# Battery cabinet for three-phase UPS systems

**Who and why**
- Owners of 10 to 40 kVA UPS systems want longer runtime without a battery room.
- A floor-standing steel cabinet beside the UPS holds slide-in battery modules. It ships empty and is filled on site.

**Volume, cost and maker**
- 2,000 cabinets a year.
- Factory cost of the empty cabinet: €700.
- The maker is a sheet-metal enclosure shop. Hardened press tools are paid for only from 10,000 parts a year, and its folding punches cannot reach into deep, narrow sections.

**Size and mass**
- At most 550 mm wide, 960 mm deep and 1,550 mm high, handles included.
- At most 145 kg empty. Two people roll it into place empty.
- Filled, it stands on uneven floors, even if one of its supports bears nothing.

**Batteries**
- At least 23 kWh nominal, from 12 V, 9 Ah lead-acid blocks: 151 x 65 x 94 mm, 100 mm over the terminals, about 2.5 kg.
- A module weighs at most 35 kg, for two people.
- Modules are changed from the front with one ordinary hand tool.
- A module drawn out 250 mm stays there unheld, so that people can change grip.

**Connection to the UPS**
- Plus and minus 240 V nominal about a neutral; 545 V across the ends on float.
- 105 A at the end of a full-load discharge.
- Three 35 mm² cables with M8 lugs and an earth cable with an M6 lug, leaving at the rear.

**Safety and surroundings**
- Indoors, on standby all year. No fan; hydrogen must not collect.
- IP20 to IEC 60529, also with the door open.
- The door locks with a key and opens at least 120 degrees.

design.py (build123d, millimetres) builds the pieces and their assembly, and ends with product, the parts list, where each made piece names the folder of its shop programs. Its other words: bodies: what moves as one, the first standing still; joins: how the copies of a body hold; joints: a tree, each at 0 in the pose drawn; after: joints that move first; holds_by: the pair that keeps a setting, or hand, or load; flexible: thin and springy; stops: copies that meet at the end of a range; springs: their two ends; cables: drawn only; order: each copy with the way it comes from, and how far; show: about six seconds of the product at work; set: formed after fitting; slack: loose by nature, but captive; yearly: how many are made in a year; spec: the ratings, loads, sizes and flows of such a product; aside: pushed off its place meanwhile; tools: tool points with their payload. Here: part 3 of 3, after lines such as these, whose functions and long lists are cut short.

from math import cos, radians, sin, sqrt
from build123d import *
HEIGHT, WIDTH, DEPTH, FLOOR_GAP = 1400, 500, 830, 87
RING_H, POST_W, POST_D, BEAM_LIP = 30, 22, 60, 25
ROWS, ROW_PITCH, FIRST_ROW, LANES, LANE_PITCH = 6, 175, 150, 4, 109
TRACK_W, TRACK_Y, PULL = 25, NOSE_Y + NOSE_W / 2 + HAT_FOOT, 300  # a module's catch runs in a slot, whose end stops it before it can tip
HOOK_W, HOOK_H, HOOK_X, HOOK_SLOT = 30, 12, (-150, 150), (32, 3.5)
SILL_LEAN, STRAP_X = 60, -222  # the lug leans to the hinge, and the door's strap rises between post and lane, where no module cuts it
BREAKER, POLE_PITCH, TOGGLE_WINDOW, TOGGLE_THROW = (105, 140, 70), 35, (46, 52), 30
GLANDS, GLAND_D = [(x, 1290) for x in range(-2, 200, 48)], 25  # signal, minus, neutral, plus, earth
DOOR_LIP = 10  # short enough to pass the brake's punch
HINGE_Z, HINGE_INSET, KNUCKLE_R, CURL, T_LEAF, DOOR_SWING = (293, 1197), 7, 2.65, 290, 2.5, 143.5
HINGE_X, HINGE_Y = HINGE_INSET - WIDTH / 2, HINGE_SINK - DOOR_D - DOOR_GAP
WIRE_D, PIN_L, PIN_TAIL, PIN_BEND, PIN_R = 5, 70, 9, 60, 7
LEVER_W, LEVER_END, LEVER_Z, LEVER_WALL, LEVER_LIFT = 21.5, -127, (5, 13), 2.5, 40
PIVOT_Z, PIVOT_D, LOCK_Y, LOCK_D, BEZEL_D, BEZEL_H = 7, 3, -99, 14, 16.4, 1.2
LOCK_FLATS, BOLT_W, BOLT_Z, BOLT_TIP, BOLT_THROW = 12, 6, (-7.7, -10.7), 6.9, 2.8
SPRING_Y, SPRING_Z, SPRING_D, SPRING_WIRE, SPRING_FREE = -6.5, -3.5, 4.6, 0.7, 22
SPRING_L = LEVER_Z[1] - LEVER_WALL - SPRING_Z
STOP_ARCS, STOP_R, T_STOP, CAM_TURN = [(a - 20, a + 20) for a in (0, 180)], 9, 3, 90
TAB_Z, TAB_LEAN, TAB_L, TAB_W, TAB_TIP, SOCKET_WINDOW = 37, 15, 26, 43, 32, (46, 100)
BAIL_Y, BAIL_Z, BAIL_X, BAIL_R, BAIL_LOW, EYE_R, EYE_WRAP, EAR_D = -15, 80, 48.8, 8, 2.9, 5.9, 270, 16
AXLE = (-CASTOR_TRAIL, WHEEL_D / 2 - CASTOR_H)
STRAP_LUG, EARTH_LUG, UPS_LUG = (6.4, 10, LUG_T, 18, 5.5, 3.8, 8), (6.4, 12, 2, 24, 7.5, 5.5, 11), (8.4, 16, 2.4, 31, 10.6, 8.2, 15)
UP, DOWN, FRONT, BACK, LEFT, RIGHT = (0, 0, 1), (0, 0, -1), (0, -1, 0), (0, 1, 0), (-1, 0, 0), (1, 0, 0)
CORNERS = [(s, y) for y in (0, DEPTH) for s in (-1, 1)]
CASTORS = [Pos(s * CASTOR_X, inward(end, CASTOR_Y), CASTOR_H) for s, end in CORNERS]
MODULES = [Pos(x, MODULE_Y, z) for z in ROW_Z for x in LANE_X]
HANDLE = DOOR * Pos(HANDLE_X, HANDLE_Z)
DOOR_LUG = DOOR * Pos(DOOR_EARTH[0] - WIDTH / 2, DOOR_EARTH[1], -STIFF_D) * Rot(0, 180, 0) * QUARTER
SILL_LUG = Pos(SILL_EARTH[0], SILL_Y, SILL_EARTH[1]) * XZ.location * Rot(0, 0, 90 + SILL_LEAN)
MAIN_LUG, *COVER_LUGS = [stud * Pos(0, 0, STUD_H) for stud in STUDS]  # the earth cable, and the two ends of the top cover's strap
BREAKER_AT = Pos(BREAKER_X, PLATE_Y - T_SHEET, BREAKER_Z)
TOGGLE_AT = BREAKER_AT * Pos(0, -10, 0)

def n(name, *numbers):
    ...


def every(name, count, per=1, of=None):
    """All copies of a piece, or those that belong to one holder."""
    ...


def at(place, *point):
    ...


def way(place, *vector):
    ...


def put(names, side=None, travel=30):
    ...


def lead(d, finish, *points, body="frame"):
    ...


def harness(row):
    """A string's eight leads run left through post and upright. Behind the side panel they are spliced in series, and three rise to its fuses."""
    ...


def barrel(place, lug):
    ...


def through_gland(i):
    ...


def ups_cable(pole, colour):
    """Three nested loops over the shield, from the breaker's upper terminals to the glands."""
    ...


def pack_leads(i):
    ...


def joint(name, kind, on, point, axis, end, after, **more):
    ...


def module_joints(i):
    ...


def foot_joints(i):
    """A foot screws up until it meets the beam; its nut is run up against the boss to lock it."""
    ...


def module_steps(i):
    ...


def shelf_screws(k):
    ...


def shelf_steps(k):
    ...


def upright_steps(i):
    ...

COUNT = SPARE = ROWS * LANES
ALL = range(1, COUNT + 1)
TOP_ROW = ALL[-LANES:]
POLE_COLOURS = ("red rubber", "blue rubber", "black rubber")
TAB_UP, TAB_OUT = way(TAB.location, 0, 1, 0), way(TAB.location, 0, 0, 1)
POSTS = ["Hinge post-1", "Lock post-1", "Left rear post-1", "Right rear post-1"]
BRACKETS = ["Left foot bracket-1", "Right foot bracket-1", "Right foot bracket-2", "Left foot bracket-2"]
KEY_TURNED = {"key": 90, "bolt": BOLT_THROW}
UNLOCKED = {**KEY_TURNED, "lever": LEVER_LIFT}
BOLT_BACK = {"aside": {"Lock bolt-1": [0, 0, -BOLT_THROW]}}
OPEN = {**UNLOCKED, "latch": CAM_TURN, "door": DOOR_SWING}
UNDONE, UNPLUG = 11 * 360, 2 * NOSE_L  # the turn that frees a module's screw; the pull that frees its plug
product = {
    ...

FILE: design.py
    "joints": [
        {"name": "door", "type": "hinge", "on": "frame", "moves": "door", "at": [HINGE_X, HINGE_Y, HINGE_Z[0]], "axis": DOWN,
         "range": [0, DOOR_SWING], "after": {**UNLOCKED, "latch": CAM_TURN}, "holds_by": ["Cam-1", "Lock post-1"]},
        {"name": "latch", "type": "hinge", "on": "door", "moves": "spindle", "at": at(HANDLE, 0, 0, 0), "axis": FRONT,
         "range": [0, CAM_TURN], "after": UNLOCKED, "holds_by": ["Spindle ring-1", "Spindle-1"]},
        {"name": "lever", "type": "hinge", "on": "spindle", "moves": "lever", "at": at(HANDLE, 0, 0, PIVOT_Z), "axis": LEFT,
         "range": [0, LEVER_LIFT], "after": KEY_TURNED, "holds_by": ["Lock bolt-1", "Handle seat-1"]},
        {"name": "key", "type": "hinge", "on": "lever", "moves": "lock plug", "at": at(HANDLE, 0, LOCK_Y, 0), "axis": BACK, "range": [0, 90]},
        # Inside the lock a spring pushes the bolt out and the key draws it back; its bevel lets the ledge push it back too
        joint("bolt", "slide", "lever", at(HANDLE, 0, LOCK_Y, BOLT_Z[0]), DOWN, BOLT_THROW, {}, holds_by=["Lock bolt-1", "Lock barrel-1"]),
        {"name": "breaker", "type": "hinge", "on": "frame", "moves": "toggle", "at": at(TOGGLE_AT, 0, 0, 0), "axis": LEFT,
         "range": [0, TOGGLE_THROW], "holds_by": ["Breaker toggle-1", "Breaker-1"]},
        *[j for i in TOP_ROW for j in module_joints(i)],
        joint("plug", "slide", f"module {SPARE}", at(MODULES[-1], 0, 0, TAB_Z), TAB_UP, UNPLUG, OPEN, comes_out=True, holds_by="hand"),
        {"name": "bail", "type": "hinge", "on": f"module {SPARE}", "moves": "bail", "at": at(MODULES[SPARE - 1], 0, BAIL_Y, BAIL_Z), "axis": LEFT, "slack": True},
        *[j for i in range(1, 5) for j in foot_joints(i)],
        *[{"name": f"swivel {i + 1}", "type": "hinge", "on": "frame", "moves": f"fork {i + 1}", "at": at(c, 0, 0, 0), "axis": UP} for i, c in enumerate(CASTORS)],
        *[{"name": f"wheel {i + 1}", "type": "hinge", "on": f"fork {i + 1}", "moves": f"wheel {i + 1}", "at": at(c, 0, *AXLE), "axis": RIGHT} for i, c in enumerate(CASTORS)],
    ],
    "stops": [
        {"joint": "door", "at": DOOR_SWING, "between": ["Door-1", "Frame leaf-1"]},  # only the hinges end the swing: there is no stay
        {"joint": "latch", "at": 0, "between": ["Stop washer-1", "Handle seat-1"]},
        {"joint": "latch", "at": CAM_TURN, "between": ["Stop washer-1", "Handle seat-1"]},
        {"joint": "lever", "at": LEVER_LIFT, "between": ["Lever-1", "Spindle-1"]},
        *[{"joint": f"module {i}", "at": end, "between": [f"Tray-{i}", f"{stop}-{ROWS}"]} for i in TOP_ROW for end, stop in ((0, "Shelf"), (PULL, "Shelf nose"))],
    ],

    "springs": [{"copy": "Lever spring-1", "from": ["spindle", at(HANDLE, 0, SPRING_Y, SPRING_Z)], "to": ["lever", at(HANDLE, 0, SPRING_Y, SPRING_Z + SPRING_L)]}],
    "cables": [
        *[cable for row in range(ROWS) for cable in harness(row)],
        *[cable for i in ALL for cable in pack_leads(i)],
        {"d": 4.5, "finish": "#d8d850 rubber", "through": [["frame", barrel(SILL_LUG, STRAP_LUG), way(SILL_LUG, 1, 0, 0)], ["frame", [STRAP_X, 12, 158], UP],
                                                          ["frame", [STRAP_X, 9, 205], [1, -2, 0]], ["door", barrel(DOOR_LUG, STRAP_LUG), DOWN]]},
        lead(4.5, "#d8d850 rubber", (barrel(COVER_LUGS[0], STRAP_LUG), FRONT), ((180, 450, 1365), LEFT), (barrel(COVER_LUGS[1], STRAP_LUG), BACK)),
        # The cable kit to the UPS is drawn as far as its glands: three poles, earth, and a signal cable for auxiliary contact and trip
        *[ups_cable(pole, colour) for pole, colour in enumerate(POLE_COLOURS)],
        lead(9.5, "#d8d850 rubber", (barrel(MAIN_LUG, EARTH_LUG), BACK), *through_gland(4)),
        lead(9, "grey rubber", (at(BREAKER_AT, BREAKER[0] / 2, -58, 30), RIGHT), *through_gland(0)),
    ],
    "order": [
        put(every("Bearer", 2)), put("Bottom rail-1", LEFT), put("Bottom rail-2", RIGHT),
        *[step for i, side in ((1, FRONT), (2, BACK)) for step in ({"group": f"beam {i}", "steps": [
            put(f"Bottom beam-{i}"), {"put": every("Clinch nut", 0, 4, i), "path": [[0, 0, 5], [0, -POST_D * side[1], 0]]}]}, put(f"@beam {i}", side))],
        put("Floor plate-1", UP), put(POSTS, UP), *[step for i in range(1, 5) for step in upright_steps(i)],
        put(every("Top rail", 2), UP), put(every("Top beam", 2), UP),
        *[step for i, name in enumerate(BRACKETS, 1) for step in (
            {"group": f"bracket {i}", "steps": [put(name), put(f"Foot boss-{i}", DOWN)]}, put(f"@bracket {i}", DOWN))],
        put(every("Bracket bolt", 8), DOWN),
        *[{"put": [f"Castor {part}-{i}" for part in ("plate", "fork", "wheel")], "path": [[0, 0, -8], [-10 * s, 0, 0], [0, 0, -60]]}
          for i, (s, _) in enumerate(CORNERS, 1)],
        {"put": every("Castor bolt", 16), "path": [[0, 0, -40], [0, 25, 0], [0, 0, -80]]},
        *[step for i in range(1, 5) for step in (
            {"group": f"foot {i}", "steps": [put(f"Foot-{i}"), put(f"Lock nut-{i}", UP, 75)]}, put(f"@foot {i}", DOWN, 50))],
        put("Cover plate-1", FRONT, 60), put(n("Plate screw", 1, 2), RIGHT), put(n("Plate screw", 3, 4), LEFT), put(every("Grommet", ROWS), RIGHT, 6),
        put(every("Loom grommet", 2 * ROWS), BACK, 6), put(every("Cable tie", ROWS), BACK, 10),
        *[step for k in range(1, ROWS + 1) for step in shelf_steps(k)],
        {"group": "deck", "steps": [put("Deck-1"), put(every("Shelf stiffener", 0, 2, ROWS + 1), DOWN)]}, put("@deck", BACK, DEPTH), *shelf_screws(ROWS + 1),
        put(["Deck liner-1", "Fuse rail-1"], UP), put(every("Rail screw", 2), UP), put(every("Fuse holder", ROWS), UP),
        put(["Earth lug-1", "Strap lug-3"], LEFT), put(n("Earth nut", 2, 3), LEFT),
        {"group": "breaker", "steps": [put("Breaker plate-1"), put(["Breaker-1", "Breaker toggle-1"], FRONT, 40), put(every("Breaker screw", 4), BACK),
                                       put(every("Gland", len(GLANDS)), BACK), put(every("Gland nut", len(GLANDS)), FRONT)]},
        put("@breaker", BACK, 160), put(n("Plate screw", 5, 6), RIGHT), put(n("Plate screw", 7, 8), LEFT),
        put(every("Insulator", 6), UP, 200), {"put": every("Busbar", 3), "path": [[0, 0, 20], [0, -60, 0], [0, 0, 200]]},
        put(every("Insulator bolt", 6), UP), put(n("Terminal bolt", 1, 2, 3), UP), put(every("String lug", 3 * ROWS), UP), put(every("Lug screw", 3 * ROWS), UP),
        {"put": ["Shield-1"], "path": [[0, 0, 3], [0, -65, 0], [0, 0, 200]]}, put(every("Shield screw", 4), UP),
        put(every("UPS lug", 3), UP), put(n("Terminal bolt", 4, 5, 6), UP),
        {"put": ["Terminal cover-1"], "path": [[0, -30, 0], [0, 0, 100]]}, put(every("Cover screw", 2), UP),
        {"group": "top", "steps": [put("Top cover-1"), put("Frame stud-3", DOWN), put("Strap lug-4", DOWN), put("Earth nut-4", DOWN)]},
        put("@top", UP), put(every("Top screw", 6), UP), put("Rear panel-1", BACK), put(every("Rear screw", 6), BACK),
        put("Side panel-1", LEFT), put(every("Panel screw", 0, 6, 1), LEFT), put("Side panel-2", RIGHT), put(every("Panel screw", 0, 6, 2), RIGHT),
        *[step for i in ALL for step in module_steps(i)], put(every("Module screw", COUNT), UP, 15), put(every("Plug", COUNT), TAB_UP, UNPLUG),
        {"put": every("Retainer bar", ROWS - 1), "path": [[0, 0, HOOK_H + 1], [0, -60, 0]]},
        put("Strap lug-1", FRONT), put("Earth screw-1", FRONT), put(every("Frame leaf", 2), FRONT), put(every("Leaf rivet", 4), RIGHT, 15),
        put(every("Hinge pin", 2), UP, PIN_L),
        {"group": "handle", "steps": [
            put(["Lock barrel-1", "Lock plug-1", "Lock bolt-1"]), put("Lever-1", BACK) | BOLT_BACK, put("Lever spring-1", BACK), put("Spindle-1", BACK),
            put("Cross pin-1", RIGHT), put("Spindle ring-1", BACK), put("Handle seat-1", BACK, 40) | BOLT_BACK]},
        {"group": "door", "steps": [
            put("Door-1"), put(every("Door lip", 2), BACK), {"put": every("Door leaf", 2), "path": [[DOOR_LIP, 0, 0], [0, 30, 0]]}, put("Earth stud-1", BACK),
            put(["Hinge stiffener-1", "Lock stiffener-1"], BACK),
            put("Top foam-1", BACK), put("Side foam-1", BACK), put("Strap lug-2", BACK), put("Earth nut-1", BACK),
            put("@handle", FRONT), put("Handle clamp-1", BACK), put(every("Clamp screw", 2), BACK),
            put("Stop washer-1", BACK), put("Cam-1", BACK), put("Cam washer-1", BACK), put("Cam screw-1", BACK)]},
        # With the pins lifted, the door is offered up, slid over until the knuckles line up, and the pins are dropped.
        {"put": ["@door"], "path": [[-11, 0, 0], [0, -60, 0]], "aside": dict.fromkeys(every("Hinge pin", 2), [0, 0, PIN_L + 2])},
    ],
    "show": [
        {"move": KEY_TURNED, "seconds": 0.5}, {"move": {"lever": LEVER_LIFT}, "seconds": 0.4}, {"move": {"latch": CAM_TURN}, "seconds": 0.6},
        {"move": {"door": DOOR_SWING, "breaker": TOGGLE_THROW}, "seconds": 1.5}, {"move": {"plug": UNPLUG}, "seconds": 0.6},
        {"move": {"bail": 85}, "seconds": 0.5}, {"move": {f"module screw {SPARE}": UNDONE}, "seconds": 0.6},
        {"move": {f"module {SPARE}": PULL}, "seconds": 1.3},
    ],
    "spec": {
        "size": [WIDTH, 851, HEIGHT], "grams": 825000, "volts": 480, "ip": 20, "rated_kg": 700,  # depth without the handle; mass with all modules
        "mates": [["Breaker-1", "M8"], ["Frame stud-1", "M6"]],  # lugs of the UPS cables and of the earth cable
        "swap": {"pull": FRONT, "grip": f"Bail-{SPARE}", "release": f"module screw {SPARE}", "tools": True, "undo": [f"Module screw-{SPARE}"]},
        # 545 V is the float voltage between the outer bars; each is at half of it from the middle one
        "amps": dict.fromkeys(every("Busbar", 3), 125), "live": dict.fromkeys(every("Busbar", 3) + every("UPS lug", 3), 545),
    },
}
